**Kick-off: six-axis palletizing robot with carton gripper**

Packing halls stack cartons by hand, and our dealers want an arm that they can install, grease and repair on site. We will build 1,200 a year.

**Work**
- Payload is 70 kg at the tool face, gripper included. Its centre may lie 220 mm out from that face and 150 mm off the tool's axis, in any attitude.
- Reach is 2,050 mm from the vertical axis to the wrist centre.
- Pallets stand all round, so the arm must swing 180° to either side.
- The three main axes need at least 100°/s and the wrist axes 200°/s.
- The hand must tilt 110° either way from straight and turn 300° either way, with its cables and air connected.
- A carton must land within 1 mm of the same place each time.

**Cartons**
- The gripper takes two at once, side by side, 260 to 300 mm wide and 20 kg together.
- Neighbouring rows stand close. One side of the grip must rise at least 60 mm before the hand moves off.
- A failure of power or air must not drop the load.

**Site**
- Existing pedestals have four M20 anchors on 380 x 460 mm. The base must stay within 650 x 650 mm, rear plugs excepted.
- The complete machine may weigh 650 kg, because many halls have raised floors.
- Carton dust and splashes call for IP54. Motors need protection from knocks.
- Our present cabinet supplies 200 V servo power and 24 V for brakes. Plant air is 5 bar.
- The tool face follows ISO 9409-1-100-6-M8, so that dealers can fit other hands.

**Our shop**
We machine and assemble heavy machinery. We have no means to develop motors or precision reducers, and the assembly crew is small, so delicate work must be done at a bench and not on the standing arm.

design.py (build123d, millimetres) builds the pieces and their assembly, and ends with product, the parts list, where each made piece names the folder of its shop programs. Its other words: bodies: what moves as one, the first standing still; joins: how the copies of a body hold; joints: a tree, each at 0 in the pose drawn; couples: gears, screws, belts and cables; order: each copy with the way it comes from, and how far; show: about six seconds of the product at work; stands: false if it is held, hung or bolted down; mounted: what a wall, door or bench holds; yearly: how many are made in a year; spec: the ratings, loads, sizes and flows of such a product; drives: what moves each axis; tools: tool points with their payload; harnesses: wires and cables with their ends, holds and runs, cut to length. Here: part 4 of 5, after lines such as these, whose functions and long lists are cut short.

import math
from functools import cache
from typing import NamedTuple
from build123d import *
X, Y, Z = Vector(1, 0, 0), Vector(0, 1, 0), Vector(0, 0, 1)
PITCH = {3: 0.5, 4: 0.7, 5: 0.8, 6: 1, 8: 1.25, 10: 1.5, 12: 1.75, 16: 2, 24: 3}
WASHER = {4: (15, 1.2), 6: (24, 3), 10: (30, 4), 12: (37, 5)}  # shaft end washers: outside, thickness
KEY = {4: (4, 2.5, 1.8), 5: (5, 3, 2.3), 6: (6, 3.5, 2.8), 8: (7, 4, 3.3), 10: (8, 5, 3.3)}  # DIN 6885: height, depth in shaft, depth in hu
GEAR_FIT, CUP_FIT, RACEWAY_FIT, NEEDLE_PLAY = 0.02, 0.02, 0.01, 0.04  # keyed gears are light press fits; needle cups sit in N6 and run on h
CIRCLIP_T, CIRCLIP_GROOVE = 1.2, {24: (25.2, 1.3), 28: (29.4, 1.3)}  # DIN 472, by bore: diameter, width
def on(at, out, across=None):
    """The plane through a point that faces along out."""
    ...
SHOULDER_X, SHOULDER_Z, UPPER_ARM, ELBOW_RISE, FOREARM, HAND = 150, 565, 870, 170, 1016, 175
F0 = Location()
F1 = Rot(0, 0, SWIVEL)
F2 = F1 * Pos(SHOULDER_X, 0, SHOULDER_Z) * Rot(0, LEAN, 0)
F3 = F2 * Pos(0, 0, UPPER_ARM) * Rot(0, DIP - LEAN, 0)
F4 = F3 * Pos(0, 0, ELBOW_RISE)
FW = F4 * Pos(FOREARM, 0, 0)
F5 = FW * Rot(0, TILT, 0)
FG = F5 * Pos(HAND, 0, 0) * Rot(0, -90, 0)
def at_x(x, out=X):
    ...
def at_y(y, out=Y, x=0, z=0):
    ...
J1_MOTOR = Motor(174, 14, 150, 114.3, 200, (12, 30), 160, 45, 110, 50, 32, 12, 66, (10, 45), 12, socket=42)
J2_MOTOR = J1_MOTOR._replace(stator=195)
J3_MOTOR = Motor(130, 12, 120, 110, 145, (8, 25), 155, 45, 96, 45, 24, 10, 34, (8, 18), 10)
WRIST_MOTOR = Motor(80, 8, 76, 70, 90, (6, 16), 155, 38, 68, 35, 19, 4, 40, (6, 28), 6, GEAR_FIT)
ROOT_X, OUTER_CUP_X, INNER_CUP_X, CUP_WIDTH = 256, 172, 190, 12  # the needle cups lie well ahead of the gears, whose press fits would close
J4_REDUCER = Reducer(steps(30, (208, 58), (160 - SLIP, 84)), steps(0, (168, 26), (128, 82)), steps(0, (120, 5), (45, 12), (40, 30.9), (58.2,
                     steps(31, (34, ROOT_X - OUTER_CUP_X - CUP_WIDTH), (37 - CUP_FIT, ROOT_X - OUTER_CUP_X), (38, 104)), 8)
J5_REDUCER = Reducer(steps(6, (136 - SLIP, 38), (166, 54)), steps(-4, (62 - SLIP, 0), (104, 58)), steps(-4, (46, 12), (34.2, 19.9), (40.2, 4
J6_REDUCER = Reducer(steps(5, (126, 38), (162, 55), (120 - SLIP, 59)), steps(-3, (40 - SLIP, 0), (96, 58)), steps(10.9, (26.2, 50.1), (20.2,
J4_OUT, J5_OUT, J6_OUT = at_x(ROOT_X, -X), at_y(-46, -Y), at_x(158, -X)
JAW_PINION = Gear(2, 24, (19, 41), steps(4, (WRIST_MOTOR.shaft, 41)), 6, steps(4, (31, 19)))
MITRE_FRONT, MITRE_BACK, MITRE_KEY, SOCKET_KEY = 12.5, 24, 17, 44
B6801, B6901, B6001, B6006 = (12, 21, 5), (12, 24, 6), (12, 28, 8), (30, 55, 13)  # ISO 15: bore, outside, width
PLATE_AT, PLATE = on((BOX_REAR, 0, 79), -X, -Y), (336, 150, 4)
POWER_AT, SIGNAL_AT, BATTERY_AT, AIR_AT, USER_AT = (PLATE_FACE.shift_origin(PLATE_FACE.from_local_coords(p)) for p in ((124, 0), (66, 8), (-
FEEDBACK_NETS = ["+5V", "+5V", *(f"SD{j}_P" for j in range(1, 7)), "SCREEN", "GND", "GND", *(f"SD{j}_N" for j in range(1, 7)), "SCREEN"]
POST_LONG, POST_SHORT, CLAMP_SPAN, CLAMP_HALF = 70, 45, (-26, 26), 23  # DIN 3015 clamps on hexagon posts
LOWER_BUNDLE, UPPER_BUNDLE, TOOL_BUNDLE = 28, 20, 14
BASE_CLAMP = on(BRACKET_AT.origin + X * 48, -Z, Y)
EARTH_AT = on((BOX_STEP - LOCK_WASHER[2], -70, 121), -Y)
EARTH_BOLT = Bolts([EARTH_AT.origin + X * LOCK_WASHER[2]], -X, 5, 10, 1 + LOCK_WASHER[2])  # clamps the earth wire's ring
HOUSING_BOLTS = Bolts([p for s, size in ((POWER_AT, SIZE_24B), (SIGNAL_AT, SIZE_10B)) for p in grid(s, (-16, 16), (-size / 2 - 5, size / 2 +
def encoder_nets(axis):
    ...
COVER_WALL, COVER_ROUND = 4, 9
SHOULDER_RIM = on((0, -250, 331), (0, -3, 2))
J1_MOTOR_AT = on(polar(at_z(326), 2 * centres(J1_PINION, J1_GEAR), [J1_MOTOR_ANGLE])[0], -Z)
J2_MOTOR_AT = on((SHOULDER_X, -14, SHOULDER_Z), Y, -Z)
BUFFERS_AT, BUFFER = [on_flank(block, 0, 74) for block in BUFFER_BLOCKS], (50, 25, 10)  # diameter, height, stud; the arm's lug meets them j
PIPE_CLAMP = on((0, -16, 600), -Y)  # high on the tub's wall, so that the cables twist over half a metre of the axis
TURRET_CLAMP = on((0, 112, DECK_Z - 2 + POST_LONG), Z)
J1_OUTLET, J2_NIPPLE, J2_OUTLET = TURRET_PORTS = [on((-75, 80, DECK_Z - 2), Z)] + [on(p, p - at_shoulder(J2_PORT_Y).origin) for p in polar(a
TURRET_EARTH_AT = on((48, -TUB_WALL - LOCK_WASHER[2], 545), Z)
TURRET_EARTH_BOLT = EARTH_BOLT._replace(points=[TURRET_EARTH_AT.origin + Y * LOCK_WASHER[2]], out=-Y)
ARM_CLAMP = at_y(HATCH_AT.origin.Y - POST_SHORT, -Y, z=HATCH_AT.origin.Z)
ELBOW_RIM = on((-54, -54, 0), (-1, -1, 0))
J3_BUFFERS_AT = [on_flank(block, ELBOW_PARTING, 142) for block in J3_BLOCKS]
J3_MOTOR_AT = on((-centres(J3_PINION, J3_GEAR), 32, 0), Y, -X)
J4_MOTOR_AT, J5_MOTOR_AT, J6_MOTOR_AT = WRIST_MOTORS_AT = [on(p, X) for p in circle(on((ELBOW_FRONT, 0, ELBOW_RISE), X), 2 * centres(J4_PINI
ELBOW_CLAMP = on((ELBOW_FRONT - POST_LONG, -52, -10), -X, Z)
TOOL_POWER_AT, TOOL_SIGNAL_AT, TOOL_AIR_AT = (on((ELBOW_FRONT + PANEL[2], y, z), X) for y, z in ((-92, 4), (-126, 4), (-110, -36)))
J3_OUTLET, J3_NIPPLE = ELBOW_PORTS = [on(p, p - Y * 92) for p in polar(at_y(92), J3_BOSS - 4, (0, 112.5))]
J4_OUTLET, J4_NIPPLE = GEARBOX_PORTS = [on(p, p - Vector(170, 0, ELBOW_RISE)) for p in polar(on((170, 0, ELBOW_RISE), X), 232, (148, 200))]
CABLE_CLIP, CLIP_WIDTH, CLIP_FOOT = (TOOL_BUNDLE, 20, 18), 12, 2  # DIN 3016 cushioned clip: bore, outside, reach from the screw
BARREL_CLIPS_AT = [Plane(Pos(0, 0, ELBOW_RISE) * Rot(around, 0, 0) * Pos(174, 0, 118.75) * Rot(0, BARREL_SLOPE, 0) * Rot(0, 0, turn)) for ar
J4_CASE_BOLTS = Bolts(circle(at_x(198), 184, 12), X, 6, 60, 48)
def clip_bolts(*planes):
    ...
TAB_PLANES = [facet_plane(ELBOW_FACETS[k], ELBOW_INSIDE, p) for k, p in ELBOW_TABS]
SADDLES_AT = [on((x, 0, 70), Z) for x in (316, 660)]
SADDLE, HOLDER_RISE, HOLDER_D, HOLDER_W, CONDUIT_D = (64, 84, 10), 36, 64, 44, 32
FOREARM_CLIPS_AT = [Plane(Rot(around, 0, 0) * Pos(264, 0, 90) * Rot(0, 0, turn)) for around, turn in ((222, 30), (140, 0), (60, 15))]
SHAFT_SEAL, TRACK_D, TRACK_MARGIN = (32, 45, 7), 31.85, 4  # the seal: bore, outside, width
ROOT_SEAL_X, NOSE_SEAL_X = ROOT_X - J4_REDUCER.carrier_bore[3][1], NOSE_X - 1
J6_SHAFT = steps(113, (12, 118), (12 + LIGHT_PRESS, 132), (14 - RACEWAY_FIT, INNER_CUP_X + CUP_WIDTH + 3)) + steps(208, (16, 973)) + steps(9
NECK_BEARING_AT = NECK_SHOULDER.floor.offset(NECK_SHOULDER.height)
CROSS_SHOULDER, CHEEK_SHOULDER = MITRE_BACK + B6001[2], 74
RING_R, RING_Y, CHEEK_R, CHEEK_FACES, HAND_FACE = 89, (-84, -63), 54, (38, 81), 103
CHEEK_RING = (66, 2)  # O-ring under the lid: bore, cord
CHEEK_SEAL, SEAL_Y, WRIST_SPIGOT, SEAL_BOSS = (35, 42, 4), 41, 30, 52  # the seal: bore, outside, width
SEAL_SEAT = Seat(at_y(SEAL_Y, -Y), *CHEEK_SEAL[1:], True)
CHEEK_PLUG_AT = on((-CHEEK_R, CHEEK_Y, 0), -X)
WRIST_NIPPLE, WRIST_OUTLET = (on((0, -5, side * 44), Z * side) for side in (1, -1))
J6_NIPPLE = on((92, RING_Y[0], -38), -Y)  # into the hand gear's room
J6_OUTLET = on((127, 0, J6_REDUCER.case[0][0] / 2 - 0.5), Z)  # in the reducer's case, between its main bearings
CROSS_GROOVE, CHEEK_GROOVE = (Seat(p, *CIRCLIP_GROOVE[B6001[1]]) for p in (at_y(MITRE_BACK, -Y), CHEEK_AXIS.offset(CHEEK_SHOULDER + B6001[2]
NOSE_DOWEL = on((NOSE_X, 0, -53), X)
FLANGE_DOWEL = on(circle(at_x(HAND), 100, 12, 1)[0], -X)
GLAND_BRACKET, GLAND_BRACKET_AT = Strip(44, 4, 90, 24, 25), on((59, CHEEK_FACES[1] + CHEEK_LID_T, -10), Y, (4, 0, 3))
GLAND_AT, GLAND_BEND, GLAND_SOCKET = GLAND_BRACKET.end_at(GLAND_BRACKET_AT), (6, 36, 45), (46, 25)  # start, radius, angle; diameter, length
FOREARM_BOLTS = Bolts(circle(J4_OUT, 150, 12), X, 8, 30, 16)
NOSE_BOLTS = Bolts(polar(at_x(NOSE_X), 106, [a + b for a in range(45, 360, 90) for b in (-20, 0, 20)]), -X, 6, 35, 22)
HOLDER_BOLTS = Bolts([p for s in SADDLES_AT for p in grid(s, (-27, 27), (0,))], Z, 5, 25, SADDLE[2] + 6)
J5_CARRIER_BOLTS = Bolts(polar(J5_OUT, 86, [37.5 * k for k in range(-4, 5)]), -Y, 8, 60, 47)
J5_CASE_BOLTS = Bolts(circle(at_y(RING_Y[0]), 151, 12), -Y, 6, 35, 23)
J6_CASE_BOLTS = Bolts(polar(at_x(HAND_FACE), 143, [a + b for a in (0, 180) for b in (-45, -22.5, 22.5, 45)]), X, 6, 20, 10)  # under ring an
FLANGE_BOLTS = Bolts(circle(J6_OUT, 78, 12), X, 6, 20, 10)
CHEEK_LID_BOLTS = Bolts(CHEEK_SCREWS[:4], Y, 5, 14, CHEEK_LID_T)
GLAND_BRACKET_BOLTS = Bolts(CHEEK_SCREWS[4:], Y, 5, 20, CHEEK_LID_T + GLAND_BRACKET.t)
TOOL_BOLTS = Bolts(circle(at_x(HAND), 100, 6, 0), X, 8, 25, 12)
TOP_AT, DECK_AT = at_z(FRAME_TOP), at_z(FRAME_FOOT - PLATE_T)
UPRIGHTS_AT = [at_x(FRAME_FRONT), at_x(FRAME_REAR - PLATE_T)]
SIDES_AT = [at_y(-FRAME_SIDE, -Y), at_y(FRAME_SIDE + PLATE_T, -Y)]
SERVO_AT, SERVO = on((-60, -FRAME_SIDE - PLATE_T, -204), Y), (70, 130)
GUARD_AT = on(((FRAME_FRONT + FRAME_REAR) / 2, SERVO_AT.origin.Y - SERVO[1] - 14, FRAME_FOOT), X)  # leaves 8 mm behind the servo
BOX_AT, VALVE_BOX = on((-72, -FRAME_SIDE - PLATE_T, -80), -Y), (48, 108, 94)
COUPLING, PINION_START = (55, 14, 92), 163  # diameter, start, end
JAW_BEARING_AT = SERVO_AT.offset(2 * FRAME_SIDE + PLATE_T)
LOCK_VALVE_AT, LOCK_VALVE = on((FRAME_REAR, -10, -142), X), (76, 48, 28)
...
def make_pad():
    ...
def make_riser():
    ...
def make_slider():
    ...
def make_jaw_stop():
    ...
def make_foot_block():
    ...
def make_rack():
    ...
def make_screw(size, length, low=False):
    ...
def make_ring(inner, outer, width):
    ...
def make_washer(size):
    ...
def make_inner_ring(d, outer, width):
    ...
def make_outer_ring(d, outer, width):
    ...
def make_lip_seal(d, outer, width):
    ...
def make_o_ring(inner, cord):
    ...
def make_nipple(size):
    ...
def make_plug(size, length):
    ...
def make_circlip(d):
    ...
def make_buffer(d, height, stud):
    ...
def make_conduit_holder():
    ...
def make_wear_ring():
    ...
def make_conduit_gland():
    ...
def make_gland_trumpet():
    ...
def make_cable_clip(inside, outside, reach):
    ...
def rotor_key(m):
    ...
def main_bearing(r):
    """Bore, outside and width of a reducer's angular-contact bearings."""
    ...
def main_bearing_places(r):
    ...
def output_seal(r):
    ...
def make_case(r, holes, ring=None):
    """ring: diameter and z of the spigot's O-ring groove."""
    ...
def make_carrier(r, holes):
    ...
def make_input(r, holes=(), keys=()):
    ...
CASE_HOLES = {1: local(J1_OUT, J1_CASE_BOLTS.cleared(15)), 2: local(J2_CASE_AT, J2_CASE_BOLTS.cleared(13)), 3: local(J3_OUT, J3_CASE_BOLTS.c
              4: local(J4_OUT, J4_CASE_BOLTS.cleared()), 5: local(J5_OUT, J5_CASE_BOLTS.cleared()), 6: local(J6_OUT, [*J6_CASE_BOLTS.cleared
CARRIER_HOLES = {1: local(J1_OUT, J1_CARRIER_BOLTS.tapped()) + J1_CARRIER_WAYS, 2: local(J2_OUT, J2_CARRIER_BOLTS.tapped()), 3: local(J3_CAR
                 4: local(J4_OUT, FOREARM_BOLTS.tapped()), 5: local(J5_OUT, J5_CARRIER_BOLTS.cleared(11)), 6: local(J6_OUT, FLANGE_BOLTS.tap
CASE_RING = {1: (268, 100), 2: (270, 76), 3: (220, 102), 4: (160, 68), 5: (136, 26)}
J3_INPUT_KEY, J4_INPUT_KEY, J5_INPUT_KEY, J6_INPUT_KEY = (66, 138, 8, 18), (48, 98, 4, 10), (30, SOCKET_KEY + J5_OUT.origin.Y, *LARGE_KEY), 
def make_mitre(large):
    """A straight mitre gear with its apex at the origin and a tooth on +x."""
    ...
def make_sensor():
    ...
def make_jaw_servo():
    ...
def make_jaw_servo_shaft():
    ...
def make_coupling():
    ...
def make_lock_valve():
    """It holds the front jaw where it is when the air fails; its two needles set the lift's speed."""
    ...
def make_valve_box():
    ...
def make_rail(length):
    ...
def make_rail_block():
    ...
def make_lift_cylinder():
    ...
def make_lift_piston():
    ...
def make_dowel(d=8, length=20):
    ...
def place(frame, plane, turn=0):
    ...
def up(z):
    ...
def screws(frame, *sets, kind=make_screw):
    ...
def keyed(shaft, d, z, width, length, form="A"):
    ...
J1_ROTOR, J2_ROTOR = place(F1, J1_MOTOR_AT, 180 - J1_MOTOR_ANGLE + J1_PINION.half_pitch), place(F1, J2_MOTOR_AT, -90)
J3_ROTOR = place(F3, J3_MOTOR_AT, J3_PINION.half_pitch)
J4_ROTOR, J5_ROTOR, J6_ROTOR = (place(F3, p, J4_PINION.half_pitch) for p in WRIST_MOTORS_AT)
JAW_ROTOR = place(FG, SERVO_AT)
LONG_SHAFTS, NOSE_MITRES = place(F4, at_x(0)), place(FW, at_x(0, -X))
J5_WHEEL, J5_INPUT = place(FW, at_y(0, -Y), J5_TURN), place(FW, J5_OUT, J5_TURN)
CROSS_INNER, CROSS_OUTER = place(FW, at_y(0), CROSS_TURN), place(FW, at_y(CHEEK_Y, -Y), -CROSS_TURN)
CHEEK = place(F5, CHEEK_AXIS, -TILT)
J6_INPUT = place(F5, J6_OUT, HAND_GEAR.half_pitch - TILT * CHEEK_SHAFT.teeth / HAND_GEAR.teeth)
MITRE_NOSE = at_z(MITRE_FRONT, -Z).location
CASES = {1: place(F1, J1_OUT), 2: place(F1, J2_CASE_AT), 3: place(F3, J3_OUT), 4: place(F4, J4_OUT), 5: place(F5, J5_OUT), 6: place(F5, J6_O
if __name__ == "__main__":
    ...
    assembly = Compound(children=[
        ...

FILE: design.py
        CASES[4] * up(J4_REDUCER.case[0][1]) * make_lip_seal(*output_seal(J4_REDUCER)),  # J4 output seal-1
        place(F4, J4_OUT) * make_carrier(J4_REDUCER, CARRIER_HOLES[4]),  # J4 reducer carrier-1
        CASES[4] * make_input(J4_REDUCER, keys=[J4_INPUT_KEY]),  # J4 reducer input-1
        CASES[4] * up(CASE_RING[4][1]) * make_o_ring(CASE_RING[4][0] - 3.5, 2),  # J4 reducer O-ring-1
        CASES[4] * make_j4_gear(),  # J4 gear-1
        keyed(CASES[4], *J4_INPUT_KEY),  # J4 gear key-1
        LONG_SHAFTS * up(OUTER_CUP_X) * make_ring(30 + NEEDLE_PLAY, 37, CUP_WIDTH),  # Outer needle bearing-1
        LONG_SHAFTS * make_j4_ring(),  # J4 ring-1
        *screws(F4, J4_CASE_BOLTS),  # J4 case screw
        F4 * make_forearm(),  # Forearm-1
        *screws(F4, FOREARM_BOLTS),  # Forearm screw
        CASES[4] * up(J4_REDUCER.carrier_bore[2][1]) * make_lip_seal(*SHAFT_SEAL),  # Root seal-1
        LONG_SHAFTS * up(NOSE_SEAL_X) * make_lip_seal(*SHAFT_SEAL),  # Nose seal-1
        LONG_SHAFTS * make_neck_spacer(),  # Neck spacer-1
        *[place(F4, p) * make_saddle() for p in SADDLES_AT],  # Saddle
        *[place(F4, p.offset(SADDLE[2])) * make_conduit_holder() for p in SADDLES_AT],  # Conduit holder
        *screws(F4, HOLDER_BOLTS),  # Holder screw
        *[place(F4, p) * make_cable_clip(*CABLE_CLIP) for p in FOREARM_CLIPS_AT],  # Cable clip
        *screws(F4, *clip_bolts(*FOREARM_CLIPS_AT)),  # Clip screw
        LONG_SHAFTS * make_j5_shaft(),  # J5 shaft-1
        LONG_SHAFTS * make_j5_gear(),  # J5 gear-1
        keyed(LONG_SHAFTS, *J5_SHAFT_KEYS[0]),  # J5 gear key-1
        keyed(LONG_SHAFTS, *J5_SHAFT_KEYS[1]),  # J5 mitre key-1
        LONG_SHAFTS * up(INNER_CUP_X) * make_ring(14 + NEEDLE_PLAY, 20, CUP_WIDTH),  # Inner needle bearing-1
        NOSE_MITRES * make_mitre(True),  # J5 mitre gear-1
        place(FW, NECK_BEARING_AT) * make_inner_ring(*B6006),  # J5 shaft bearing inner ring-1
        place(FW, NECK_BEARING_AT) * make_outer_ring(*B6006),  # J5 shaft bearing outer ring-1
        LONG_SHAFTS * make_j6_shaft(),  # J6 shaft-1
        LONG_SHAFTS * make_j6_gear(),  # J6 gear-1
        keyed(LONG_SHAFTS, *J6_SHAFT_KEYS[0]),  # J6 gear key-1
        keyed(LONG_SHAFTS, *J6_SHAFT_KEYS[1]),  # J6 mitre key-1
        LONG_SHAFTS * up(J6_SHAFT[0][0][1]) * make_inner_ring(*B6801),  # J6 rear bearing inner ring-1
        LONG_SHAFTS * up(J6_SHAFT[0][0][1]) * make_outer_ring(*B6801),  # J6 rear bearing outer ring-1
        NOSE_MITRES * up(MITRE_BACK) * make_inner_ring(*B6901),  # J6 front bearing inner ring-1
        NOSE_MITRES * up(MITRE_BACK) * make_outer_ring(*B6901),  # J6 front bearing outer ring-1
        NOSE_MITRES * up(MITRE_BACK - CIRCLIP_T) * make_circlip(B6901[1]),  # Mitre circlip-1
        NOSE_MITRES * make_mitre(False),  # J6 mitre gear-1
        NOSE_MITRES * MITRE_NOSE * make_washer(4),  # J6 mitre washer-1
        NOSE_MITRES * MITRE_NOSE * up(WASHER[4][1]) * make_screw(4, 10),  # J6 mitre end screw-1
        # Wrist
        FW * make_wrist_body(),  # Wrist body-1
        *screws(F4, NOSE_BOLTS),  # Nose screw
        place(F4, NOSE_DOWEL.offset(-10)) * make_dowel(),  # Nose dowel-1
        place(FW, WRIST_NIPPLE) * make_nipple(6),  # Wrist nipple-1
        place(FW, WRIST_OUTLET) * make_plug(6, 6),  # Wrist outlet plug-1
        CASES[5] * make_case(J5_REDUCER, CASE_HOLES[5], CASE_RING[5]),  # J5 reducer case-1
        *[CASES[5] * p * make_ring(*main_bearing(J5_REDUCER)) for p in main_bearing_places(J5_REDUCER)],  # J5 main bearing
        CASES[5] * up(J5_REDUCER.case[0][1]) * make_lip_seal(*output_seal(J5_REDUCER)),  # J5 output seal-1
        place(FW, J5_OUT) * make_carrier(J5_REDUCER, CARRIER_HOLES[5]),  # J5 reducer carrier-1
        J5_INPUT * make_input(J5_REDUCER, keys=[J5_INPUT_KEY]),  # J5 reducer input-1
        CASES[5] * up(CASE_RING[5][1]) * make_o_ring(CASE_RING[5][0] - 3.5, 2),  # J5 reducer O-ring-1
        *screws(FW, J5_CARRIER_BOLTS),  # J5 carrier screw
        J5_WHEEL * make_mitre(True),  # J5 mitre gear-2
        keyed(J5_INPUT, *J5_INPUT_KEY),  # J5 mitre key-2
        CROSS_INNER * make_cross_shaft(),  # Cross shaft-1
        CROSS_INNER * make_mitre(False),  # J6 mitre gear-2
        keyed(CROSS_INNER, *CROSS_SHAFT_KEYS[0]),  # J6 mitre key-2
        CROSS_INNER * up(MITRE_BACK) * make_inner_ring(*B6001),  # Cross bearing inner ring-1
        CROSS_INNER * up(MITRE_BACK) * make_outer_ring(*B6001),  # Cross bearing outer ring-1
        place(FW, CROSS_GROOVE.floor) * make_circlip(B6001[1]),  # Circlip-1
        place(FW, at_y(0)) * make_seal_sleeve(),  # Seal sleeve-1
        CROSS_OUTER * make_mitre(False),  # J6 mitre gear-3
        keyed(CROSS_INNER, *CROSS_SHAFT_KEYS[1]),  # J6 mitre key-3
        CROSS_OUTER * MITRE_NOSE * make_washer(4),  # J6 mitre washer-2
        CROSS_OUTER * MITRE_NOSE * up(WASHER[4][1]) * make_screw(4, 10),  # J6 mitre end screw-2
        J5_WHEEL * up(MITRE_BACK) * make_inner_ring(*B6901),  # Cross end bearing inner ring-1
        J5_WHEEL * up(MITRE_BACK) * make_outer_ring(*B6901),  # Cross end bearing outer ring-1
        F5 * make_tilt_housing(),  # Tilt housing-1
        CASES[5] * make_wrist_cap(),  # Wrist cap-1
        *screws(F5, J5_CASE_BOLTS),  # J5 case screw
        place(F5, SEAL_SEAT.floor) * make_lip_seal(*CHEEK_SEAL),  # Cheek seal-1
        place(F5, at_y(CHEEK_FACES[1])) * make_cheek_lid(),  # Cheek lid-1
        place(F5, at_y(CHEEK_FACES[1] - 0.8)) * make_o_ring(*CHEEK_RING),  # Cheek O-ring-1
        *screws(F5, CHEEK_LID_BOLTS),  # Cheek screw
        place(F5, GLAND_BRACKET_AT) * make_gland_bracket(),  # Gland bracket-1
        *screws(F5, GLAND_BRACKET_BOLTS),  # Gland screw
        place(F5, GLAND_AT) * make_conduit_gland(),  # Conduit gland-1
        place(F5, GLAND_AT) * make_gland_trumpet(),  # Conduit gland nut-1
        *[place(FG, p) * make_wear_ring() for p in WEAR_RINGS_AT],  # Wear ring
        place(F5, CHEEK_PLUG_AT.offset(-1)) * make_plug(12, 12),  # Grease plug-1
        CHEEK * make_cheek_shaft(),  # Cheek shaft-1
        CHEEK * make_cheek_spacer(),  # Cheek spacer-1
        CHEEK * make_mitre(False),  # J6 mitre gear-4
        keyed(CHEEK, *CROSS_SHAFT_KEYS[0]),  # J6 mitre key-4
        CHEEK * MITRE_NOSE * make_washer(4),  # J6 mitre washer-3
        CHEEK * MITRE_NOSE * up(WASHER[4][1]) * make_screw(4, 10),  # J6 mitre end screw-3
        CHEEK * up(MITRE_BACK) * make_inner_ring(*B6901),  # Cheek end bearing inner ring-1
        CHEEK * up(MITRE_BACK) * make_outer_ring(*B6901),  # Cheek end bearing outer ring-1
        CHEEK * up(CHEEK_SHOULDER) * make_inner_ring(*B6001),  # Cheek bearing inner ring-1
        CHEEK * up(CHEEK_SHOULDER) * make_outer_ring(*B6001),  # Cheek bearing outer ring-1
        place(F5, CHEEK_GROOVE.floor) * make_circlip(B6001[1]),  # Circlip-2
        CASES[6] * make_case(J6_REDUCER, CASE_HOLES[6]),  # J6 reducer case-1
        *[CASES[6] * p * make_ring(*main_bearing(J6_REDUCER)) for p in main_bearing_places(J6_REDUCER)],  # J6 main bearing
        CASES[6] * up(J6_REDUCER.case[0][1]) * make_lip_seal(*output_seal(J6_REDUCER)),  # J6 output seal-1
        place(F5, J6_OUT) * make_carrier(J6_REDUCER, CARRIER_HOLES[6]),  # J6 reducer carrier-1
        J6_INPUT * make_input(J6_REDUCER, keys=[J6_INPUT_KEY]),  # J6 reducer input-1
        *screws(F5, J6_CASE_BOLTS),  # J6 case screw
        place(F5, J6_NIPPLE) * make_nipple(6),  # Hand nipple-1
        place(F5, J6_OUTLET) * make_plug(6, 6),  # Hand outlet plug-1
        J6_INPUT * make_hand_gear(),  # Hand gear-1
        keyed(J6_INPUT, *J6_INPUT_KEY),  # Hand gear key-1
        place(F5, at_x(0)) * make_tool_flange(),  # Tool flange-1
        *screws(F5, FLANGE_BOLTS),  # Flange screw
        # Gripper
        place(F5, at_x(0)) * make_adapter(),  # Adapter-1
        *screws(F5, TOOL_BOLTS),  # Tool screw
        place(F5, FLANGE_DOWEL.offset(-10)) * make_dowel(),  # Tool dowel-1
        place(FG, TOP_AT) * make_top_plate(),  # Top plate-1
        *screws(FG, ADAPTER_BOLTS),  # Adapter screw
        place(FG, ADAPTER_DOWEL.offset(2)) * make_dowel(),  # Tool dowel-2
        *[place(FG, p.offset(-8)) * make_dowel(6, 16) for p in FRAME_DOWELS],  # Frame dowel
        *[place(FG, p) * make_upright() for p in UPRIGHTS_AT],  # Upright
        place(FG, SIDES_AT[0]) * make_side_plate(),  # Side plate-1
        place(FG, SIDES_AT[1]) * make_side_frame(),  # Side frame-1
        place(FG, DECK_AT) * make_deck(),  # Deck-1
        *screws(FG, TOP_BOLTS),  # Top screw
        *screws(FG, DECK_BOLTS),  # Deck screw
        *screws(FG, *SIDE_BOLTS),  # Side screw
        place(FG, SERVO_AT) * make_jaw_servo(),  # Jaw servo-1
        *screws(FG, SERVO_BOLTS),  # Servo screw
        place(FG, GUARD_AT) * make_servo_guard(),  # Servo guard-1
        *screws(FG, GUARD_BOLTS),  # Servo guard screw
        JAW_ROTOR * make_jaw_servo_shaft(),  # Jaw servo shaft-1
        keyed(JAW_ROTOR, *rotor_key(WRIST_MOTOR)),  # Jaw key-1
        JAW_ROTOR * make_coupling(),  # Jaw coupling-1
        JAW_ROTOR * make_jaw_shaft(),  # Jaw shaft-1
        keyed(JAW_ROTOR, *JAW_SHAFT_KEYS[0]),  # Coupling key-1
        keyed(JAW_ROTOR, *JAW_SHAFT_KEYS[1]),  # Jaw key-2

        JAW_ROTOR * up(PINION_START) * make_jaw_pinion(),  # Jaw pinion-1
        place(FG, JAW_BEARING_AT) * make_inner_ring(*B6001),  # Jaw bearing inner ring-1
        place(FG, JAW_BEARING_AT) * make_outer_ring(*B6001),  # Jaw bearing outer ring-1
        place(FG, LOCK_VALVE_AT) * make_lock_valve(),  # Lock valve-1
        *screws(FG, LOCK_VALVE_BOLTS),  # Lock valve screw
        place(FG, BOX_AT) * make_valve_box(),  # Valve box-1
        *screws(FG, BOX_BOLTS),  # Box screw
        *[place(FG, p) * make_rail(JAW_RAIL) for p in RAILS_AT],  # Rail
        *screws(FG, RAIL_BOLTS),  # Rail screw
        *[place(FG, p) * make_rail_block() for p in BLOCKS_AT],  # Rail block
        place(FG, JAW_STOP_AT) * make_jaw_stop(),  # Jaw stop-1
        *screws(FG, JAW_STOP_BOLTS),  # Jaw stop screw
        *[place(FG, p) * make_buffer(*JAW_BUFFER) for p in JAW_BUFFERS_AT],  # Jaw buffer
        FG * up(CARRIAGE_Z) * make_carriage(),  # Carriage-1
        *screws(FG, BLOCK_BOLTS),  # Block screw
        place(FG, RACK_AT) * make_rack(),  # Rack-1
        *screws(FG, RACK_BOLTS),  # Rack screw
        place(FG, BEAM_AT) * make_jaw_beam(),  # Jaw beam-1
        *screws(FG, BEAM_BOLTS),  # Beam screw
        *[place(FG, p) * make_blade() for p in BLADES_AT],  # Blade
        *screws(FG, BLADE_BOLTS),  # Blade screw
        *[place(FG, p) * Pos(0, (BLADE_FACING[1] - BLADE[1]) / 2, BLADE[2]) * make_blade_facing() for p in BLADES_AT],  # Blade facing
        place(FG, GUIDE_AT) * make_blade(),  # Blade-3
        *screws(FG, GUIDE_BOLTS),  # Guide screw
        place(FG, TIPS_AT[0]) * make_blade_tip(),  # Blade tip-1
        *screws(FG, TIP_BOLTS[0]),  # Tip screw
        place(FG, SENSORS_AT[0]) * make_sensor(),  # Carton sensor-1
        *screws(FG, SENSOR_BOLTS[0]),  # Sensor screw
        place(FG, TIPS_AT[1]) * make_blade_tip(),  # Blade tip-2
        *screws(FG, TIP_BOLTS[1]),  # Tip screw
        place(FG, SENSORS_AT[1]) * make_sensor(),  # Carton sensor-2
        *screws(FG, SENSOR_BOLTS[1]),  # Sensor screw
        place(FG, TIPS_AT[2]) * make_blade_tip(),  # Blade tip-3
        *screws(FG, TIP_BOLTS[2]),  # Tip screw
        place(FG, SENSORS_AT[2]) * make_sensor(),  # Carton sensor-3
        *screws(FG, SENSOR_BOLTS[2]),  # Sensor screw
        *[place(FG, p) * make_rail(LIFT_RAIL) for p in LIFT_RAILS_AT],  # Lift rail
        *screws(FG, LIFT_RAIL_BOLTS),  # Lift rail screw
        *[place(FG, p) * make_rail_block() for p in LIFT_BLOCKS_AT],  # Lift block
        place(FG, SLIDER_AT) * make_slider(),  # Slider-1
        *screws(FG, SLIDER_BOLTS),  # Slider screw
        *[place(FG, p) * make_riser() for p in RISERS_AT],  # Riser
        place(FG, CYLINDER_AT) * make_lift_cylinder(),  # Lift cylinder-1
        *screws(FG, CYLINDER_BOLTS),  # Cylinder screw
        place(FG, CYLINDER_AT) * make_lift_piston(),  # Lift piston-1
        place(FG, FOOT_AT) * make_foot_block(),  # Foot block-1
        *screws(FG, FRONT_BOLTS),  # Front screw
        place(FG, BAR_AT) * make_cross_bar(),  # Cross bar-1
        *screws(FG, FOOT_BOLTS),  # Foot screw
        *[place(FG, p) * make_pad() for p in PADS_AT],  # Pad
        *screws(FG, PAD_BOLTS),  # Pad screw
        *[place(FG, p) * Pos(0, (PAD_FACING[1] - PAD[1]) / 2, -PAD_FACING[2]) * make_pad_facing() for p in PADS_AT],  # Pad facing
        place(FG, CONDUIT_ARM_AT) * make_conduit_arm(),  # Conduit arm-1
        *screws(FG, CONDUIT_ARM_BOLTS),  # Conduit arm screw
        place(FG, ARM_CLIP_AT) * make_cable_clip(*CABLE_CLIP),  # Hand clip-1
        *screws(FG, *clip_bolts(ARM_CLIP_AT)),  # Hand clip screw
    ])


# ================================================================ Product
YELLOW, BLACK, GREY, RED = "#f2d216 paint", "#121214 paint", "#93938f paint", "#c8281e plastic"
J1_SERVO = "AC servo motor 200 V 4.5 kW, 26 A, 22 N m to 1950 rpm, 3800 rpm at most, with 24 V brake and absolute encoder"
J2_SERVO = "AC servo motor 200 V 5.5 kW, 32 A, 30 N m to 1750 rpm, 3500 rpm at most, with 24 V brake and absolute encoder"
J3_SERVO = "AC servo motor 200 V 2.7 kW, 14 A, 12 N m to 2150 rpm, 3800 rpm at most, with 24 V brake and absolute encoder"
WRIST_SERVO = "AC servo motor 200 V 1.2 kW, 5 A, 4 N m to 2850 rpm, 4000 rpm at most, 19 mm shaft, with 24 V brake and absolute encoder"
JAW_SERVO = "geared servo motor 200 V 400 W, 20:1, 22 N m, with brake and encoder"
J1_GEARING = "hollow cycloidal reducer 35:1, 1960 N m"
J2_GEARING = "cycloidal reducer 171:1, 4400 N m"
J3_GEARING = "hollow cycloidal reducer 119:1, 1600 N m"
J4_GEARING = "hollow cycloidal reducer 51:1, 490 N m"
J5_GEARING = "cycloidal reducer 51:1, 410 N m"
J6_GEARING = "cycloidal reducer 17:1, 245 N m"
POWER_CONNECTOR = "heavy-duty connector set 24 B: housing, hood, gland, four modules of 3 x 40 A for 10 mm2 and two of 12 x 10 A"
SIGNAL_CONNECTOR = "heavy-duty connector set 10 B: housing, hood, screen gland and a 42-pole insert of 10 A"
JAW_FEED = -math.pi * JAW_PINION.module * JAW_PINION.teeth / 360
GUIDE, LIFT_GUIDE = (f"linear guide size 15, rail {length} with two blocks" for length in (JAW_RAIL, LIFT_RAIL))
LIFT = "guided air cylinder, bore 40, stroke 75, 20 mm guide rods"
COPIES = {"J1 carrier screw": 12, "Earth lock washer": 2, "Earth screw": 2, "Plate screw": 8, "Stop pad screw": 4, "Buffer": 2, "Socket screw": 8,
          "Battery screw": 2, "Board post": 4, "Board screw": 4, "Bracket screw": 2, "Base clamp screw": 2, "J1 main bearing": 2, "J1 gear screw": 6,
          "J1 case screw": 15, "J1 motor screw": 4, "Turret outlet plug": 2, "Turret post": 2, "Pipe clamp screw": 2, "Turret clamp screw": 2,
          "Shoulder cover screw": 7, "J2 main bearing": 2, "J2 case screw": 24, "J2 motor screw": 4, "J2 carrier screw": 18, "J3 carrier screw": 12,
          "Lid screw": 11, "Arm post": 2, "Arm clamp screw": 2, "J3 main bearing": 2, "J3 case screw": 16, "Elbow nipple": 2, "Elbow outlet plug": 2, "J3 motor screw": 4,
          "Gearbox screw": 6, "Gearbox dowel": 2, "Wrist motor stator": 3, "Wrist motor brake": 3, "Wrist motor encoder": 3, "Wrist motor rotor": 3,
          "Wrist motor O-ring": 3, "Wrist motor key": 3, "Wrist motor washer": 3, "Wrist motor end screw": 3, "Wrist motor screw": 12, "Panel screw": 4,
          "Elbow post": 2, "Elbow clamp screw": 2, "Elbow cover screw": 5, "J4 main bearing": 2, "J4 case screw": 12, "Forearm screw": 12, "Saddle": 2,
          "Conduit holder": 2, "Holder screw": 4, "J5 mitre key": 2, "J5 mitre gear": 2, "J6 mitre key": 4, "J6 mitre gear": 4, "J6 mitre washer": 3,
          "J6 mitre end screw": 3, "Nose screw": 12, "J5 main bearing": 2, "J5 carrier screw": 9, "Circlip": 2, "Hub lid": 2, "Elbow buffer": 2,
          "J5 case screw": 12, "Cheek screw": 4, "Tool dowel": 2, "Frame dowel": 2, "J6 main bearing": 2, "J6 case screw": 8,
          "Flange screw": 12, "Tool screw": 6, "Adapter screw": 6, "Upright": 2, "Top screw": 4, "Deck screw": 8, "Side screw": 8,
          "Servo screw": 4, "Box screw": 2, "Rail": 2, "Rail screw": 6, "Rail block": 4, "Block screw": 16, "Rack screw": 2, "Beam screw": 8, "Blade": 3,
          "Blade screw": 4, "Guide screw": 2, "Blade tip": 3, "Tip screw": 6, "Carton sensor": 3, "Sensor screw": 6, "Cylinder screw": 4, "Foot screw": 4,
          "Pad": 2, "Pad screw": 6, "Jaw stop screw": 2, "Jaw buffer": 2, "Blade facing": 2, "Pad facing": 2, "Lift rail": 2,
          "Lift rail screw": 8, "Lift block": 4, "Slider screw": 16, "Riser": 2, "Front screw": 4,
          "Barrel clip": 2, "Barrel clip screw": 2, "Cable clip": 3, "Clip screw": 3, "Conduit arm screw": 2, "Gland screw": 2, "Wear ring": 2, "Jaw key": 2, "Lock valve screw": 2, "Servo guard screw": 4}


def every(piece):
    return [f"{piece}-{k + 1}" for k in range(COPIES.get(piece, 1))]


def made(folder, material, finish):
    return {"folder": folder, "material": material, "finish": finish}


def stud(size, length):
    return {"male": True, "d": size, "pitch": PITCH[size], "from": [0, 0, 0], "to": [0, 0, -length]}


def bought(name, finish, grams=None, holes=()):
    threads = [{"male": False, "d": h.d, "pitch": PITCH[h.d], "from": list(h.at), "to": list(h.at + h.along * h.thread)} for h in holes if h.kind == "tap"]
    return {"bought": name, "finish": finish, **({"grams": grams} if grams else {}), **({"threads": threads} if threads else {})}


def rubber(name):
    return {"bought": name, "finish": "black rubber", "material": "rubber NBR"}


def buffer(d, height, size):
    return {**rubber(f"rubber buffer {d} x {height} with M{size} stud"), "threads": [stud(size, size)]}


def cable_clamp(d):
    return bought(f"split cable clamp DIN 3015, {d} mm", "black plastic", 60)


def cap_screw(size, length):
    return bought(f"ISO4762 M{size}x{length}", "blackened steel")


def cover_screw(size, length):
    thread = {"male": True, "d": size, "pitch": PITCH[size], "from": [0, 0, -COVER_WALL], "to": [0, 0, -length]}
    return bought(f"socket shoulder screw M{size}, shoulder {size + 2} x {COVER_WALL}", "blackened steel") | {"threads": [thread]}


def parallel_key(width, length, form="A"):
    return bought(f"parallel key DIN 6885 {form} {width} x {KEY[width][0]} x {length}", "steel")


def post(size, height):
    piece = bought(f"hexagon spacer M{size} x {height}, male and female", "zinc steel", holes=[end_thread(height, -1, size, 2 * size)])
    return {**piece, "threads": [*piece["threads"], stud(size, size)]}


def panel_part(name, finish, d, grams):
    return {**bought(name, finish, grams), "threads": [{"male": True, "d": d, "pitch": 1.5, "from": [0, 0, 0], "to": [0, 0, -14]}]}


def panel_nut(d):
    return {**bought(f"lock nut M{d} x 1.5", "nickel"), "threads": [{"male": False, "d": d, "pitch": 1.5, "from": [0, 0, -4], "to": [0, 0, -9]}]}


def nipple(size):
    return {**bought(f"grease nipple DIN 71412 M{size}", "brass"), "threads": [stud(size, 5)]}


CLIP = bought(f"cushioned cable clip DIN 3016, {TOOL_BUNDLE} mm", "black plastic", 10)
OUTLET_PLUG = {"bought": "ISO4026 M6x6"}


def point(frame, *p):
    return list((frame * Pos(*p)).position)


def way(frame, v):
    return list((frame * Pos(Vector(v).normalized())).position - frame.position)


def hinge(name, parent, child, frame, plane, **more):
    return {"name": name, "type": "hinge", "on": parent, "moves": child, "at": point(frame, plane.origin), "axis": way(frame, plane.z_dir), **more}


def shaft(name, parent, frame, plane):
    return hinge(name, parent, name, frame, plane)


def reduction(j, follower, ratio):
    return {"follows": follower, "drive": f"J{j}", "ratio": ratio, "between": [f"J{j} reducer input-1", f"J{j} reducer carrier-1"], "unit": True}


def mesh(follower, driver, ratio, *between):
    return {"follows": follower, "drive": driver, "ratio": ratio, "between": list(between)}


def listed(copies):
    """A name without a number stands for all its copies."""
    return [c for name in ([copies] if isinstance(copies, str) else copies) for c in ([name] if name[-1].isdigit() or name[0] == "@" else every(name))]


def put(copies, frame, v, travel):
    return {"put": listed(copies), "from": way(frame, v), "travel": travel}


def lead(copies, frame, *moves):
    """A step whose way, from its place outward, has several straight moves."""
    return {"put": listed(copies), "path": [list(Vector(way(frame, m)) * Vector(m).length) for m in moves]}


def with_nuts(frame, out, *names):
    return [step for name in names for step in (put(name, frame, out, 40), put(name + " nut", frame, -out, 30))]


def group(name, *group_steps):
    return {"group": name, "steps": list(group_steps)}


def reducer_parts(j):
    return [f"J{j} reducer case-1", f"J{j} reducer carrier-1", f"J{j} reducer input-1", f"J{j} output seal-1", *every(f"J{j} main bearing")]


def rings(name, k=1):
    return [f"{name} inner ring-{k}", f"{name} outer ring-{k}"]


def motor_group(j, name, k, rotor):
    pinion = [put(c, rotor, Z, 90) for c in (f"J{j} pinion-1", f"{name} washer-{k}", f"{name} end screw-{k}")] if j != 2 else []
    return group(f"J{j} drive", {"put": [f"{name} {part}-{k}" for part in ("stator", "rotor", "brake", "encoder")]},
                 put(f"{name} O-ring-{k}", rotor, Z, 80), put(f"{name} key-{k}", rotor, X, 100), *pinion)


def mitre_end(gear, k, frame, travel=40):
    return [put(f"J6 mitre {part}", frame, -Z, travel) for part in (f"gear-{gear}", f"washer-{k}", f"end screw-{k}")]


def each_along(name, frame, planes, travel=30):
    return [put(f"{name}-{k + 1}", frame, p.z_dir, travel) for k, p in enumerate(planes)]


ORDER = [
    {"put": ["Base-1"]}, put("Base nipple", F0, Y, 30), put("J1 pipe", F0, Z, 100), group("stop", {"put": ["Stop pad-1"]}, put("Stop pin", F0, Z, 60)), put("@stop", F0, Z, 40), put("Stop pad screw", F0, Z, 80),
    put("Earth lock washer-1", F0, -X, 130), put("Earth screw-1", F0, -X, 130),
    group("J1 gearing", {"put": reducer_parts(1)}, *(put(n, F0, Z, 80) for n in ("J1 reducer O-ring", "J1 gear", "J1 gear screw"))),
    group("turret", {"put": ["Turret-1"]}, *(put(n, F1, -Z, 100) for n in ("Swing stop", "Swing bush", "Swing screw")), *each_along("Buffer", F1, BUFFERS_AT, 160),
          *(put(n, F1, -Z, 120) for n in ("J1 pipe seal", "@J1 gearing", "J1 case screw"))),
    put("@turret", F1, Z, 200), put("J1 carrier screw", F0, -Z, 170),  # the base stands on an open trestle
    put("Turret nipple", F1, J2_NIPPLE.z_dir, 30), *each_along("Turret outlet plug", F1, (J1_OUTLET, J2_OUTLET)), put("Earth lock washer-2", F1, -Y, 80), put("Earth screw-2", F1, -Y, 80),
    motor_group(1, "J1 motor", 1, J1_ROTOR), lead("@J1 drive", F1, Z * 85, (0, -300, 150)),
    put([f"J1 motor screw-{k}" for k in (1, 2, 4)], F1, Z, 450), lead("J1 motor screw-3", F1, Z * 226, Y * -300),  # its driver comes through the hole in the tub's rim
    group("J2 gearing", {"put": reducer_parts(2)}, put("J2 reducer O-ring", F1, -Y, 60)), put("@J2 gearing", F1, Y, 220), put("J2 case screw", F1, Y, 60),
    put("Upper arm", F2, Y, 200), put("J2 carrier screw", F2, Y, 200),
    motor_group(2, "J2 motor", 1, J2_ROTOR), put("@J2 drive", F1, -Y, 320), put("J2 motor screw", F1, -Y, 320), put("J2 motor end screw", F1, Y, 240), put("Hub plug", F2, Y, 140),
    group("J3 gearing", {"put": reducer_parts(3)}, put("J3 pipe", F3, -Y, 160), put("J3 reducer O-ring", F3, -Y, 80), put("J3 gear key", F3, X, 120), put("J3 gear", F3, -Y, 50)),
    motor_group(3, "J3 motor", 1, J3_ROTOR), *(motor_group(4 + k, "Wrist motor", k + 1, r) for k, r in enumerate((J4_ROTOR, J5_ROTOR, J6_ROTOR))),
]
# Elbow, forearm and wrist are joined at a bench
ELBOW_ORDER = [
    {"put": ["Elbow housing-1"]}, put("Gearbox dowel", F3, X, 40), put("Wrist gearbox", F3, X, 40), lead("Gearbox screw", F3, X * -46, (-300, -300, -30)),
    put("J3 pipe seal", F3, Y, 130), put("@J3 gearing", F3, Y, 130), put("J3 case screw", F3, Y, 130),
    *each_along("Elbow buffer", F3, J3_BUFFERS_AT, 60), *each_along("Elbow nipple", F3, (J3_NIPPLE, J4_NIPPLE)), *each_along("Elbow outlet plug", F3, (J3_OUTLET, J4_OUTLET)),
    put("@J3 drive", F3, -Y, 320), put("J3 motor screw", F3, -Y, 300),
    group("outer shaft", {"put": ["J5 shaft-1"]}, put("Inner needle bearing", F4, -X, 80)),
    group("J4 gearing", {"put": reducer_parts(4)}, put("J4 reducer O-ring", F4, -X, 60), put("Outer needle bearing", F4, -X, 40), put("J4 gear key", F4, Y, 100), put("J4 gear", F4, -X, 30),
          put("Root seal", F4, X, 30), put("@outer shaft", F4, X, 140), put("J5 gear key", F4, Y, 110), put("J5 gear", F4, -X, 30),
          put("J6 shaft", F4, X, 880), put("J6 gear key", F4, Y, 110), put("J6 gear", F4, -X, 40), put(rings("J6 rear bearing"), F4, -X, 20)),
    put("@J4 gearing", F4, X, 150), put("J4 ring", F4, X, 800), put("J4 case screw", F4, X, 90),
    *(put(f"@J{j} drive", F3, -X, 380) for j in (4, 5, 6)), put("Wrist motor screw", F3, -X, 320),
    put("Forearm", F4, X, 780), put("Forearm screw", F4, X, 50), put("Nose dowel", F4, X, 40), put("Nose seal", F4, X, 170), put("Neck spacer", F4, X, 170), put(rings("J5 shaft bearing"), F4, X, 70),
    put("J5 mitre key-1", F4, Y, 70), put("J5 mitre gear-1", F4, X, 60), put(rings("J6 front bearing"), F4, X, 30), put("Mitre circlip", F4, X, 30), put("J6 mitre key-1", F4, X, 40), *mitre_end(1, 1, NOSE_MITRES),
    group("cross shaft", {"put": ["Cross shaft-1"]}, put(rings("Cross bearing"), FW, -Y, 70), put(["J6 mitre key-2", "J6 mitre key-3"], CROSS_INNER, X, 20)),
    group("J5 gearing", {"put": reducer_parts(5)}, *(put(c, FW, Y, 50) for c in ("J5 reducer O-ring", "J5 mitre key-2", "J5 mitre gear-2", rings("Cross end bearing")))),
    group("J6 gearing", {"put": reducer_parts(6)}, put("Hand gear key", J6_INPUT, X, 90), put("Hand gear", F5, -X, 20)),
    group("tilt housing", {"put": ["Tilt housing-1"]}, *(put(c, F5, X, 90) for c in (rings("Cheek end bearing"), "Cheek spacer", rings("Cheek bearing"), "Circlip-2")), put("Cheek seal", F5, -Y, 140)),
    group("wrist", {"put": ["Wrist body-1"]}, put("Wrist nipple", FW, Z, 30), put("Wrist outlet plug", FW, -Z, 30), put("Seal sleeve", FW, Y, 20), lead("@tilt housing", F5, Y * 6, X * 200),
          *(put(c, FW, -Y, 150) for c in ("@cross shaft", "Circlip-1", "J6 mitre gear-2")), *mitre_end(3, 2, CROSS_OUTER, 60),
          put("J6 mitre gear-4", F5, Y, 60), put("Cheek shaft", F5, X, 110), lead("J6 mitre key-4", F5, X * -12, Y * 50), lead("J6 mitre washer-3", F5, X * -3, Y * 50),
          put("J6 mitre end screw-3", F5, -X, 110), put("Grease plug", F5, -X, 70), put("Cheek O-ring", F5, Y, 20), put("Cheek lid", F5, Y, 20), put("Cheek screw", F5, Y, 30),
          put("@J5 gearing", FW, -Y, 90), put("J5 carrier screw", FW, -Y, 90), put("Wrist cap", F5, -Y, 40), put("J5 case screw", F5, -Y, 80),
          put("@J6 gearing", F5, X, 50), put("J6 case screw", F5, X, 80), put("Tool flange", F5, X, 20), put("Flange screw", F5, X, 40),
          put("Hand nipple", F5, -Y, 60), put("Hand outlet plug", F5, J6_OUTLET.z_dir, 30)),
    put("@wrist", F4, X, 200), *(lead(f"Nose screw-{k + 1}", F4, X * -36, (0, p.Y, p.Z)) for k, p in enumerate(NOSE_BOLTS.points)),
]
ORDER += [
    group("elbow", *ELBOW_ORDER), put("@elbow", F3, -Y, 300), put("J3 carrier screw", F2, Y, 120),  # it hangs from a hoist until these are tight
    # The arm's harness is laid here; boot, clamps and lids close round it
    lead("Pipe boot", F1, Z * 16, Y * 110, X * -250), put("Pipe clamp", F1, -Y, 200), put("Pipe clamp screw", F1, -Y, 200),
    put("Turret post", F1, Z, 30), lead("Turret clamp", F1, Z * 10, Y * 150), lead("Turret clamp screw", F1, Z * 55, X * -150),
    group("bracket", {"put": ["Clamp bracket-1"]}, put("Base clamp", F0, -Z, 60), put("Base clamp screw", F0, -Z, 60)), put("@bracket", F0, -X, 190), put("Bracket screw", F0, -X, 130),
    group("hatch", {"put": ["Arm hatch-1"]}, *(put(n, F2, -Y, 60) for n in ("Arm post", "Arm clamp", "Arm clamp screw"))), put("@hatch", F2, Y, 120),
    group("tool panel", {"put": ["Tool panel-1"]}, *with_nuts(F3, X, "Tool power socket", "Tool signal socket", "Tool air union"), *(put(n, F3, -X, 60) for n in ("Elbow post", "Elbow clamp", "Elbow clamp screw"))),
    put("@tool panel", F3, X, 140), put("Panel screw", F3, X, 40),
    group("hub lid", {"put": ["Hub lid-1"]}, put("Grommet", F2, Z, 60), put("Hub lid-2", F2, Z, 60)), put("@hub lid", F2, Y, 70), put("Head lid", F2, Y, 20), put("Lid screw", F2, Y, 70),
    group("connector plate", {"put": ["Connector plate-1"]}, *with_nuts(F0, -X, "User socket", "Air regulator"), *(put(n, F0, X, 30) for n in ("Board post", "Encoder board", "Board screw")),
          *(put(n, F0, -X, 100) for n in ("Base socket", "Signal socket", "Battery box", "Battery screw")),
          *(lead(screw, F0, X * -12, Z * math.copysign(40, p.Z - POWER_AT.origin.Z)) for screw, p in zip(every("Socket screw"), HOUSING_BOLTS.points))),
    put("@connector plate", F0, -X, 60), put("Plate screw", F0, -X, 100), put(["Base plug", "Signal plug"], F0, -X, 80),
    put("Shoulder cover", F1, SHOULDER_RIM.z_dir, 320), put("Shoulder cover screw", F1, SHOULDER_RIM.z_dir, 30),
    put("Elbow cover", F3, ELBOW_RIM.z_dir, 320), *each_along("Elbow cover screw", F3, TAB_PLANES),
    *(put(n, F5, X, 40) for n in ("Tool dowel-1", "Adapter", "Tool screw", "Tool dowel-2", "Top plate", "Adapter screw")),
    group("front jaw", {"put": ["Upright-1"]}, put("Lift rail", FG, X, 30), put("Lift rail screw", FG, X, 40), put(every("Lift block")[::2], FG, Z, 80), put(every("Lift block")[1::2], FG, -Z, 200),
          *(put(n, FG, X, 50) for n in ("Slider", "Slider screw", "Riser", ["Lift cylinder", "Lift piston"])), put("Cylinder screw", FG, -X, 80), put("Foot block", FG, X, 80), put("Front screw", FG, X, 100),
          put("Cross bar", FG, -Z, 30), put("Foot screw", FG, -Z, 80), put("Pad", FG, X, 30), put("Pad screw", FG, X, 40), put("Pad facing", FG, -Z, 90)),
    group("gripper", {"put": ["Deck-1"]}, put("Rail", FG, Z, 30), put("Rail screw", FG, Z, 40), put(every("Rail block")[:2], FG, -X, 110), put(every("Rail block")[2:], FG, X, 110),
          put("Jaw stop", FG, Z, 30), put("Jaw stop screw", FG, -Z, 40), *each_along("Jaw buffer", FG, JAW_BUFFERS_AT),
          *(put(n, FG, Z, 40) for n in ("Carriage", "Block screw", "Rack", "Rack screw")), put("@front jaw", FG, Z, 130), put("Upright-2", FG, Z, 80), put("Deck screw", FG, -Z, 40),
          group("jaw shaft", {"put": ["Jaw shaft-1"]}, put(["Coupling key", "Jaw key-2"], JAW_ROTOR, X, 20), put("Jaw pinion", FG, Y, 60), put(rings("Jaw bearing"), FG, Y, 20)),
          group("jaw drive", {"put": listed(["Jaw servo", "Jaw servo shaft"])}, put("Jaw key-1", JAW_ROTOR, X, 40), put("Side plate", FG, Y, 50),
                put("Valve box", FG, -Y, 150), *(put(n, FG, Y, 60) for n in (["Servo screw", "Box screw"], "Jaw coupling", "@jaw shaft", "Side frame"))),
          put("@jaw drive", FG, Z, 280), put(every("Side screw")[:4], FG, X, 130), put(every("Side screw")[4:], FG, -X, 80), put("Frame dowel", FG, Z, 30),
          put("Lock valve", FG, X, 30), put("Lock valve screw", FG, X, 45),
          put("Servo guard", FG, -Y, 150), put("Servo guard screw", FG, -Z, 40),
          group("rear jaw", {"put": ["Jaw beam-1"]}, put(["Blade-1", "Blade-2"], FG, X, 20), put("Blade screw", FG, X, 30), put("Blade facing", FG, X, 20)), put("@rear jaw", FG, -X, 60), put("Beam screw", FG, Z, 40),
          put("Blade-3", FG, Y, 20), put("Guide screw", FG, Y, 30)),
    put("@gripper", FG, -Z, 200), put("Top screw", FG, Z, 40),
    put("Conduit arm", FG, Y, 60), lead("Conduit arm screw", FG, Z * 30, Y * 30), put("Gland bracket", F5, Y, 30), put("Gland screw", F5, Y, 60), *with_nuts(F5, GLAND_AT.z_dir, "Conduit gland"),
    *(put(f"Blade tip-{k + 1}", FG, -p.z_dir, 40) for k, p in enumerate(TIPS_AT)),
    *(put(c, FG, p.z_dir, 40) for k, p in enumerate(TIPS_AT) for c in (every("Tip screw")[2 * k:2 * k + 2], f"Carton sensor-{k + 1}", every("Sensor screw")[2 * k:2 * k + 2])),
    put("Saddle", F4, Z, 30), put("Conduit holder", F4, Z, 60), put("Holder screw", F4, Z, 100), put("Wear ring", FG, X, 60),
    *(step for names, frame, planes in ((("Barrel clip", "Barrel clip screw"), F3, BARREL_CLIPS_AT), (("Cable clip", "Clip screw"), F4, FOREARM_CLIPS_AT), (("Hand clip", "Hand clip screw"), FG, [ARM_CLIP_AT]))
      for name in names for step in each_along(name, frame, planes, 15)),
]

# The controller stands in a cabinet of its own; its two cables end at the base.
# Motors: three phases to 200 V from its six-axis amplifier, through the power plug; at rated torque J1 26 A, J2 32 A, J3 14 A, each wrist motor 5 A, up to three times that for seconds.
# Brakes: 24 V, 1 A each, from its brake outputs, through the same plug; they close without current.
# Encoders: 5 V, 0.6 A in all, and one serial pair each, through the signal plug and the encoder board; a 6 V battery keeps their turn counts.
# Screens: each has its drain wire on a pin; the board joins them, and earths them on the connector plate through its posts.
# Gripper: the jaw servo (200 V, 2.6 A) from an auxiliary amplifier through the user socket; valve and three sensors (24 V, 0.2 A) on the controller's I/O, through the signal plug.
# Stop buttons and fence switches open the cabinet's two contactors, which cut amplifiers and brakes.
def at_end(copy, by, frame, plane, **more):
    return {"on": copy, "by": by, "at": point(frame, plane.origin), "out": way(frame, plane.z_dir), "row": way(frame, plane.x_dir), **more}


def behind_panel(panel, socket, by, frame, plane):
    return at_end(panel, by, frame, on(plane.offset(-14).origin, -plane.z_dir), drawn=socket)


def clamped(copy, frame, plane, closed):
    return {"by": copy, "at": point(frame, plane.offset(CLAMP_HALF).origin), "along": way(frame, plane.y_dir), "after": closed}


def in_holder(k, frame, plane):
    return {"by": f"Conduit holder-{k}", "at": point(frame, plane.offset(HOLDER_RISE).origin), "along": way(frame, plane.x_dir)}


def hold(frame, at, along, **more):
    return {"at": point(frame, at), "along": way(frame, along), **more}


def clipped(name, screw, frame, planes):
    """The holds of a row of clips, each closed by its screw."""
    _, outside, reach = CABLE_CLIP
    return {f"{name.lower()} {k}": hold(frame, p.from_local_coords((reach, 0, outside / 2)), p.y_dir, by=f"{name}-{k}", after=f"{screw}-{k}") for k, p in enumerate(planes, 1)}


def run(start, length, end, frame=F0, *via, cover="sleeve"):
    return {"via": [start, length, *(point(frame, p) for p in via), end], **({"cover": cover} if cover else {})}


def motor_wires(name, phases, brake, end, size, amps):
    """phases, brake: the plug and the first pin on which these wires start."""
    pins = [f"{plug}.{first + k}" for (plug, first), count in ((phases, 4), (brake, 2)) for k in range(count)]
    cores = [*((c, f"{size} mm2 PTFE flex {colour}", amps) for c, colour in zip("UVW", ("red", "white", "black"))), ("PE", f"{size} mm2 PTFE flex green-yellow", 0),
             ("BK+", "0.5 mm2 PTFE flex brown", 1), ("BK-", "0.5 mm2 PTFE flex blue", 1)]
    return [[f"{name} {c}", pins[k], f"{end}.{k + 1}", wire, load] for k, (c, wire, load) in enumerate(cores)]


def cable(kind, d, start, end, nets=(), first=1, amps=0.1):
    colours = ("white", "brown", "green", "yellow", "grey", "pink", "blue", "red", "black", "violet", "orange", "white", "brown", "green", "yellow", "grey", "pink")
    cores = [[net, str(first + k), str(k + 1), "screen" if net == "SCREEN" else colours[k], amps] for k, net in enumerate(nets)]
    return {"kind": kind, "d": d, "from": start, "to": end, **({"cores": cores} if cores else {})}


def hose(start, end):
    return cable("PU hose 6x4", 6, start, end)


MOTORS = {1: ("J1 motor", 1, J1_MOTOR, place(F1, J1_MOTOR_AT), 10, 26), 2: ("J2 motor", 1, J2_MOTOR, place(F1, J2_MOTOR_AT), 10, 32), 3: ("J3 motor", 1, J3_MOTOR, place(F3, J3_MOTOR_AT), 4, 14),
          **{4 + k: ("Wrist motor", k + 1, WRIST_MOTOR, place(F3, p), 0.75, 5) for k, p in enumerate(WRIST_MOTORS_AT)}}
JAW_POWER, JAW_FEEDBACK = [f"jaw {c}" for c in ("U", "V", "W", "PE", "BK+", "BK-")], ["jaw 5V", "jaw 0V", "jaw SD_P", "jaw SD_N"]
JAW_AMPS = 2.6
# The power plug has four modules of 40 A contacts for the phases and earths of J1 to J3, beside its frame's two earth terminals, and two of 10 A: one for J4 to J6, one for the brakes.
MODULE_PITCH, BRAKE_PIN, FRAME_EARTH_PIN = 14.7, 13, 13
HEAVY_AT, LIGHT_AT = (POWER_AT.shift_origin(POWER_AT.origin + Z * MODULE_PITCH * k) for k in (-1, 2))
TOOL_NETS = [*JAW_FEEDBACK, "+24V", "0V", "valve", "carton 1", "carton 2", "carton 3", "SCREEN"]
HARNESSES = [
    {"name": "Arm", "after": "J3 carrier screw-12",

     "ends": {"power": behind_panel("Connector plate-1", "Base socket-1", "heavy-duty", F0, HEAVY_AT) | {"amps": 40, "mm2": 10, "keyed": "coding pins"},
              "light power": behind_panel("Connector plate-1", "Base socket-1", "heavy-duty", F0, LIGHT_AT) | {"amps": 10, "mm2": 2.5, "keyed": "coding pins"},
              "signal": behind_panel("Connector plate-1", "Signal socket-1", "heavy-duty", F0, SIGNAL_AT) | {"amps": 10, "keyed": "coding pins"},
              "user": behind_panel("Connector plate-1", "User socket-1", "M17 6", F0, USER_AT),
              "air": at_end("Air regulator-1", "fitting", F0, on(AIR_AT.offset(-14).origin, X)),
              "earth": at_end("Earth screw-1", "ring M5", F0, EARTH_AT) | {"row": way(F0, EARTH_BOLT.out)},
              "turret earth": at_end("Earth screw-2", "ring M5", F1, TURRET_EARTH_AT) | {"row": way(F1, TURRET_EARTH_BOLT.out)},
              "feedback": {"board": "Encoder board-1", "ref": "J7"},
              **{f"board {j}": {"board": "Encoder board-1", "ref": f"J{j}", "keyed": "numbered sleeves"} for j in MOTORS},
              **{f"motor {j}": at_end(f"{name} {'brake' if j < 4 else 'encoder'}-{k}", "M40 6" if j < 3 else "M23 6" if j < 4 else "M17 6", seat, m.sockets()[0], keyed="numbered sleeves") for j, (name, k, m, seat, *_) in MOTORS.items()},
              **{f"encoder {j}": at_end(f"{name} encoder-{k}", "M12 8", seat, m.sockets()[1], keyed="numbered sleeves") for j, (name, k, m, seat, *_) in MOTORS.items()},
              "tool power": behind_panel("Tool panel-1", "Tool power socket-1", "M17 6", F3, TOOL_POWER_AT),
              "tool signal": behind_panel("Tool panel-1", "Tool signal socket-1", "M12 12", F3, TOOL_SIGNAL_AT),
              "tool air": at_end("Tool air union-1", "fitting", F3, on(TOOL_AIR_AT.offset(-14).origin, -X))},
     "holds": {"base": clamped("Base clamp-1", F0, BASE_CLAMP, "Bracket screw-1"), "pipe": clamped("Pipe clamp-1", F1, PIPE_CLAMP, "Pipe clamp screw-1"), "turret": clamped("Turret clamp-1", F1, TURRET_CLAMP, "Turret clamp screw-1"),
               "arm": clamped("Arm clamp-1", F2, ARM_CLAMP, "@hatch"), "elbow": clamped("Elbow clamp-1", F3, ELBOW_CLAMP, "Panel screw-1"), "rear": hold(F3, (-120, -150, 100), X)},
     "runs": [run("power", 215, "base"), run("light power", 225, "base"), run("signal", 185, "base", cover=None), run("user", 195, "base"), run("air", 230, "base", cover=None), run("power", 170, "earth", cover=None),
              run("signal", 180, "feedback", F0, (-212, -45, 52), cover=None), *(run(f"board {j}", 155, "base", cover=None) for j in MOTORS),
              run("base", 650, "pipe", F0, (-60, 0, 53), (-14, 0, 74), (2, 0, 125), (0, 0, 320), (-6, 0, 420), (-30, -1, 520)),
              run("pipe", 480, "motor 1", F1, (25, -42, 652), (54, -44, 600), (56, -50, 420), (45, -80, 345)), run("pipe", 440, "encoder 1", F1, (15, -70, 665), (40, -110, 610), (58, -150, 480), (40, -155, 430), cover=None),
              run("pipe", 425, "motor 2", F1, (25, -56, 655), (52, -66, 600), (58, -66, 500), (110, -62, 455), (160, -75, 460)), run("pipe", 450, "encoder 2", F1, (18, -66, 668), (50, -92, 610), (60, -105, 490), (100, -130, 455), cover=None),
              run("pipe", 520, "turret", F1, (-40, -42, 662), (-80, -36, 615), (-62, -29, 490), (-33, -16, 410), (-30, 30, 388)), run("pipe", 140, "turret earth", F1, (14, -26, 640), (42, -20, 636), (48, -16, 600), cover=None),
              run("turret", 975, "arm", F1, (0, 230, 385), (40, 330, 420), (115, 335, 510), (148, 245, 565), (146, 185, 660), (138, 200, 880)),
              run("arm", 725, "elbow", F2, (0, 235, 700), (0, 252, 810), (0, 215, UPPER_ARM - 4), (0, 120, UPPER_ARM), (0, 30, UPPER_ARM)),
              run("elbow", 150, "tool power"), run("elbow", 150, "tool signal", cover=None), run("elbow", 150, "tool air", cover=None),
              run("elbow", 270, "rear", F3, (5, -130, 20), (-40, -150, 95)),
              run("rear", 275, "motor 3", F3, (-190, -120, 85), (-200, -30, 30)), run("rear", 265, "encoder 3", F3, (-200, -130, 90), (-205, -65, 50), cover=None),
              *(run("rear", length + more, f"{end} {j}", F3, (-205, -110, 115), (-220, p.origin.Y - 25, (p.origin.Z + 140) / 2), cover=sleeve)
                for j, p, length in zip((4, 5, 6), WRIST_MOTORS_AT, (300, 215, 270)) for end, more, sleeve in (("motor", 0, "sleeve"), ("encoder", 20, None)))],
     "wires": [*(w for j, (*_, size, amps) in MOTORS.items() for w in motor_wires(f"J{j}", ("power" if j < 4 else "light power", 4 * ((j - 1) % 3) + 1), ("light power", BRAKE_PIN + 2 * (j - 1)), f"motor {j}", size, amps)),
               *motor_wires("jaw", ("user", 1), ("user", 5), "tool power", 0.75, JAW_AMPS),
               ["PE", f"power.{FRAME_EARTH_PIN}", "earth.1", "10 mm2 flex green-yellow"], ["PE", f"power.{FRAME_EARTH_PIN + 1}", "turret earth.1", "10 mm2 PTFE flex green-yellow"]],
     "cables": [*(cable("6x0.14 screened twisted-pair robot cable", 5, f"board {j}", f"encoder {j}", encoder_nets(j)) for j in MOTORS),
                cable("16x0.14 screened twisted-pair cable", 6.5, "signal", "feedback", FEEDBACK_NETS),
                cable("10x0.14 screened twisted-pair robot cable", 6, "signal", "tool signal", TOOL_NETS, len(FEEDBACK_NETS) + 1), hose("air", "tool air")]},
    {"name": "Battery", "after": "Battery screw-1",
     "ends": {"box": at_end("Battery box-1", "lead", F0, on(BATTERY_AT.offset(-PLATE[2]).origin, X), pitch=3), "board": {"board": "Encoder board-1", "ref": "J8"}},
     "runs": [run("box", 125, "board", F0, (-290, 38, 34), (-265, 50, 32), cover="twisted")],
     "wires": [["BAT", "box.1", "board.1", "AWG26 red", 0.01], ["GND", "box.2", "board.2", "AWG26 black", 0.01]]},
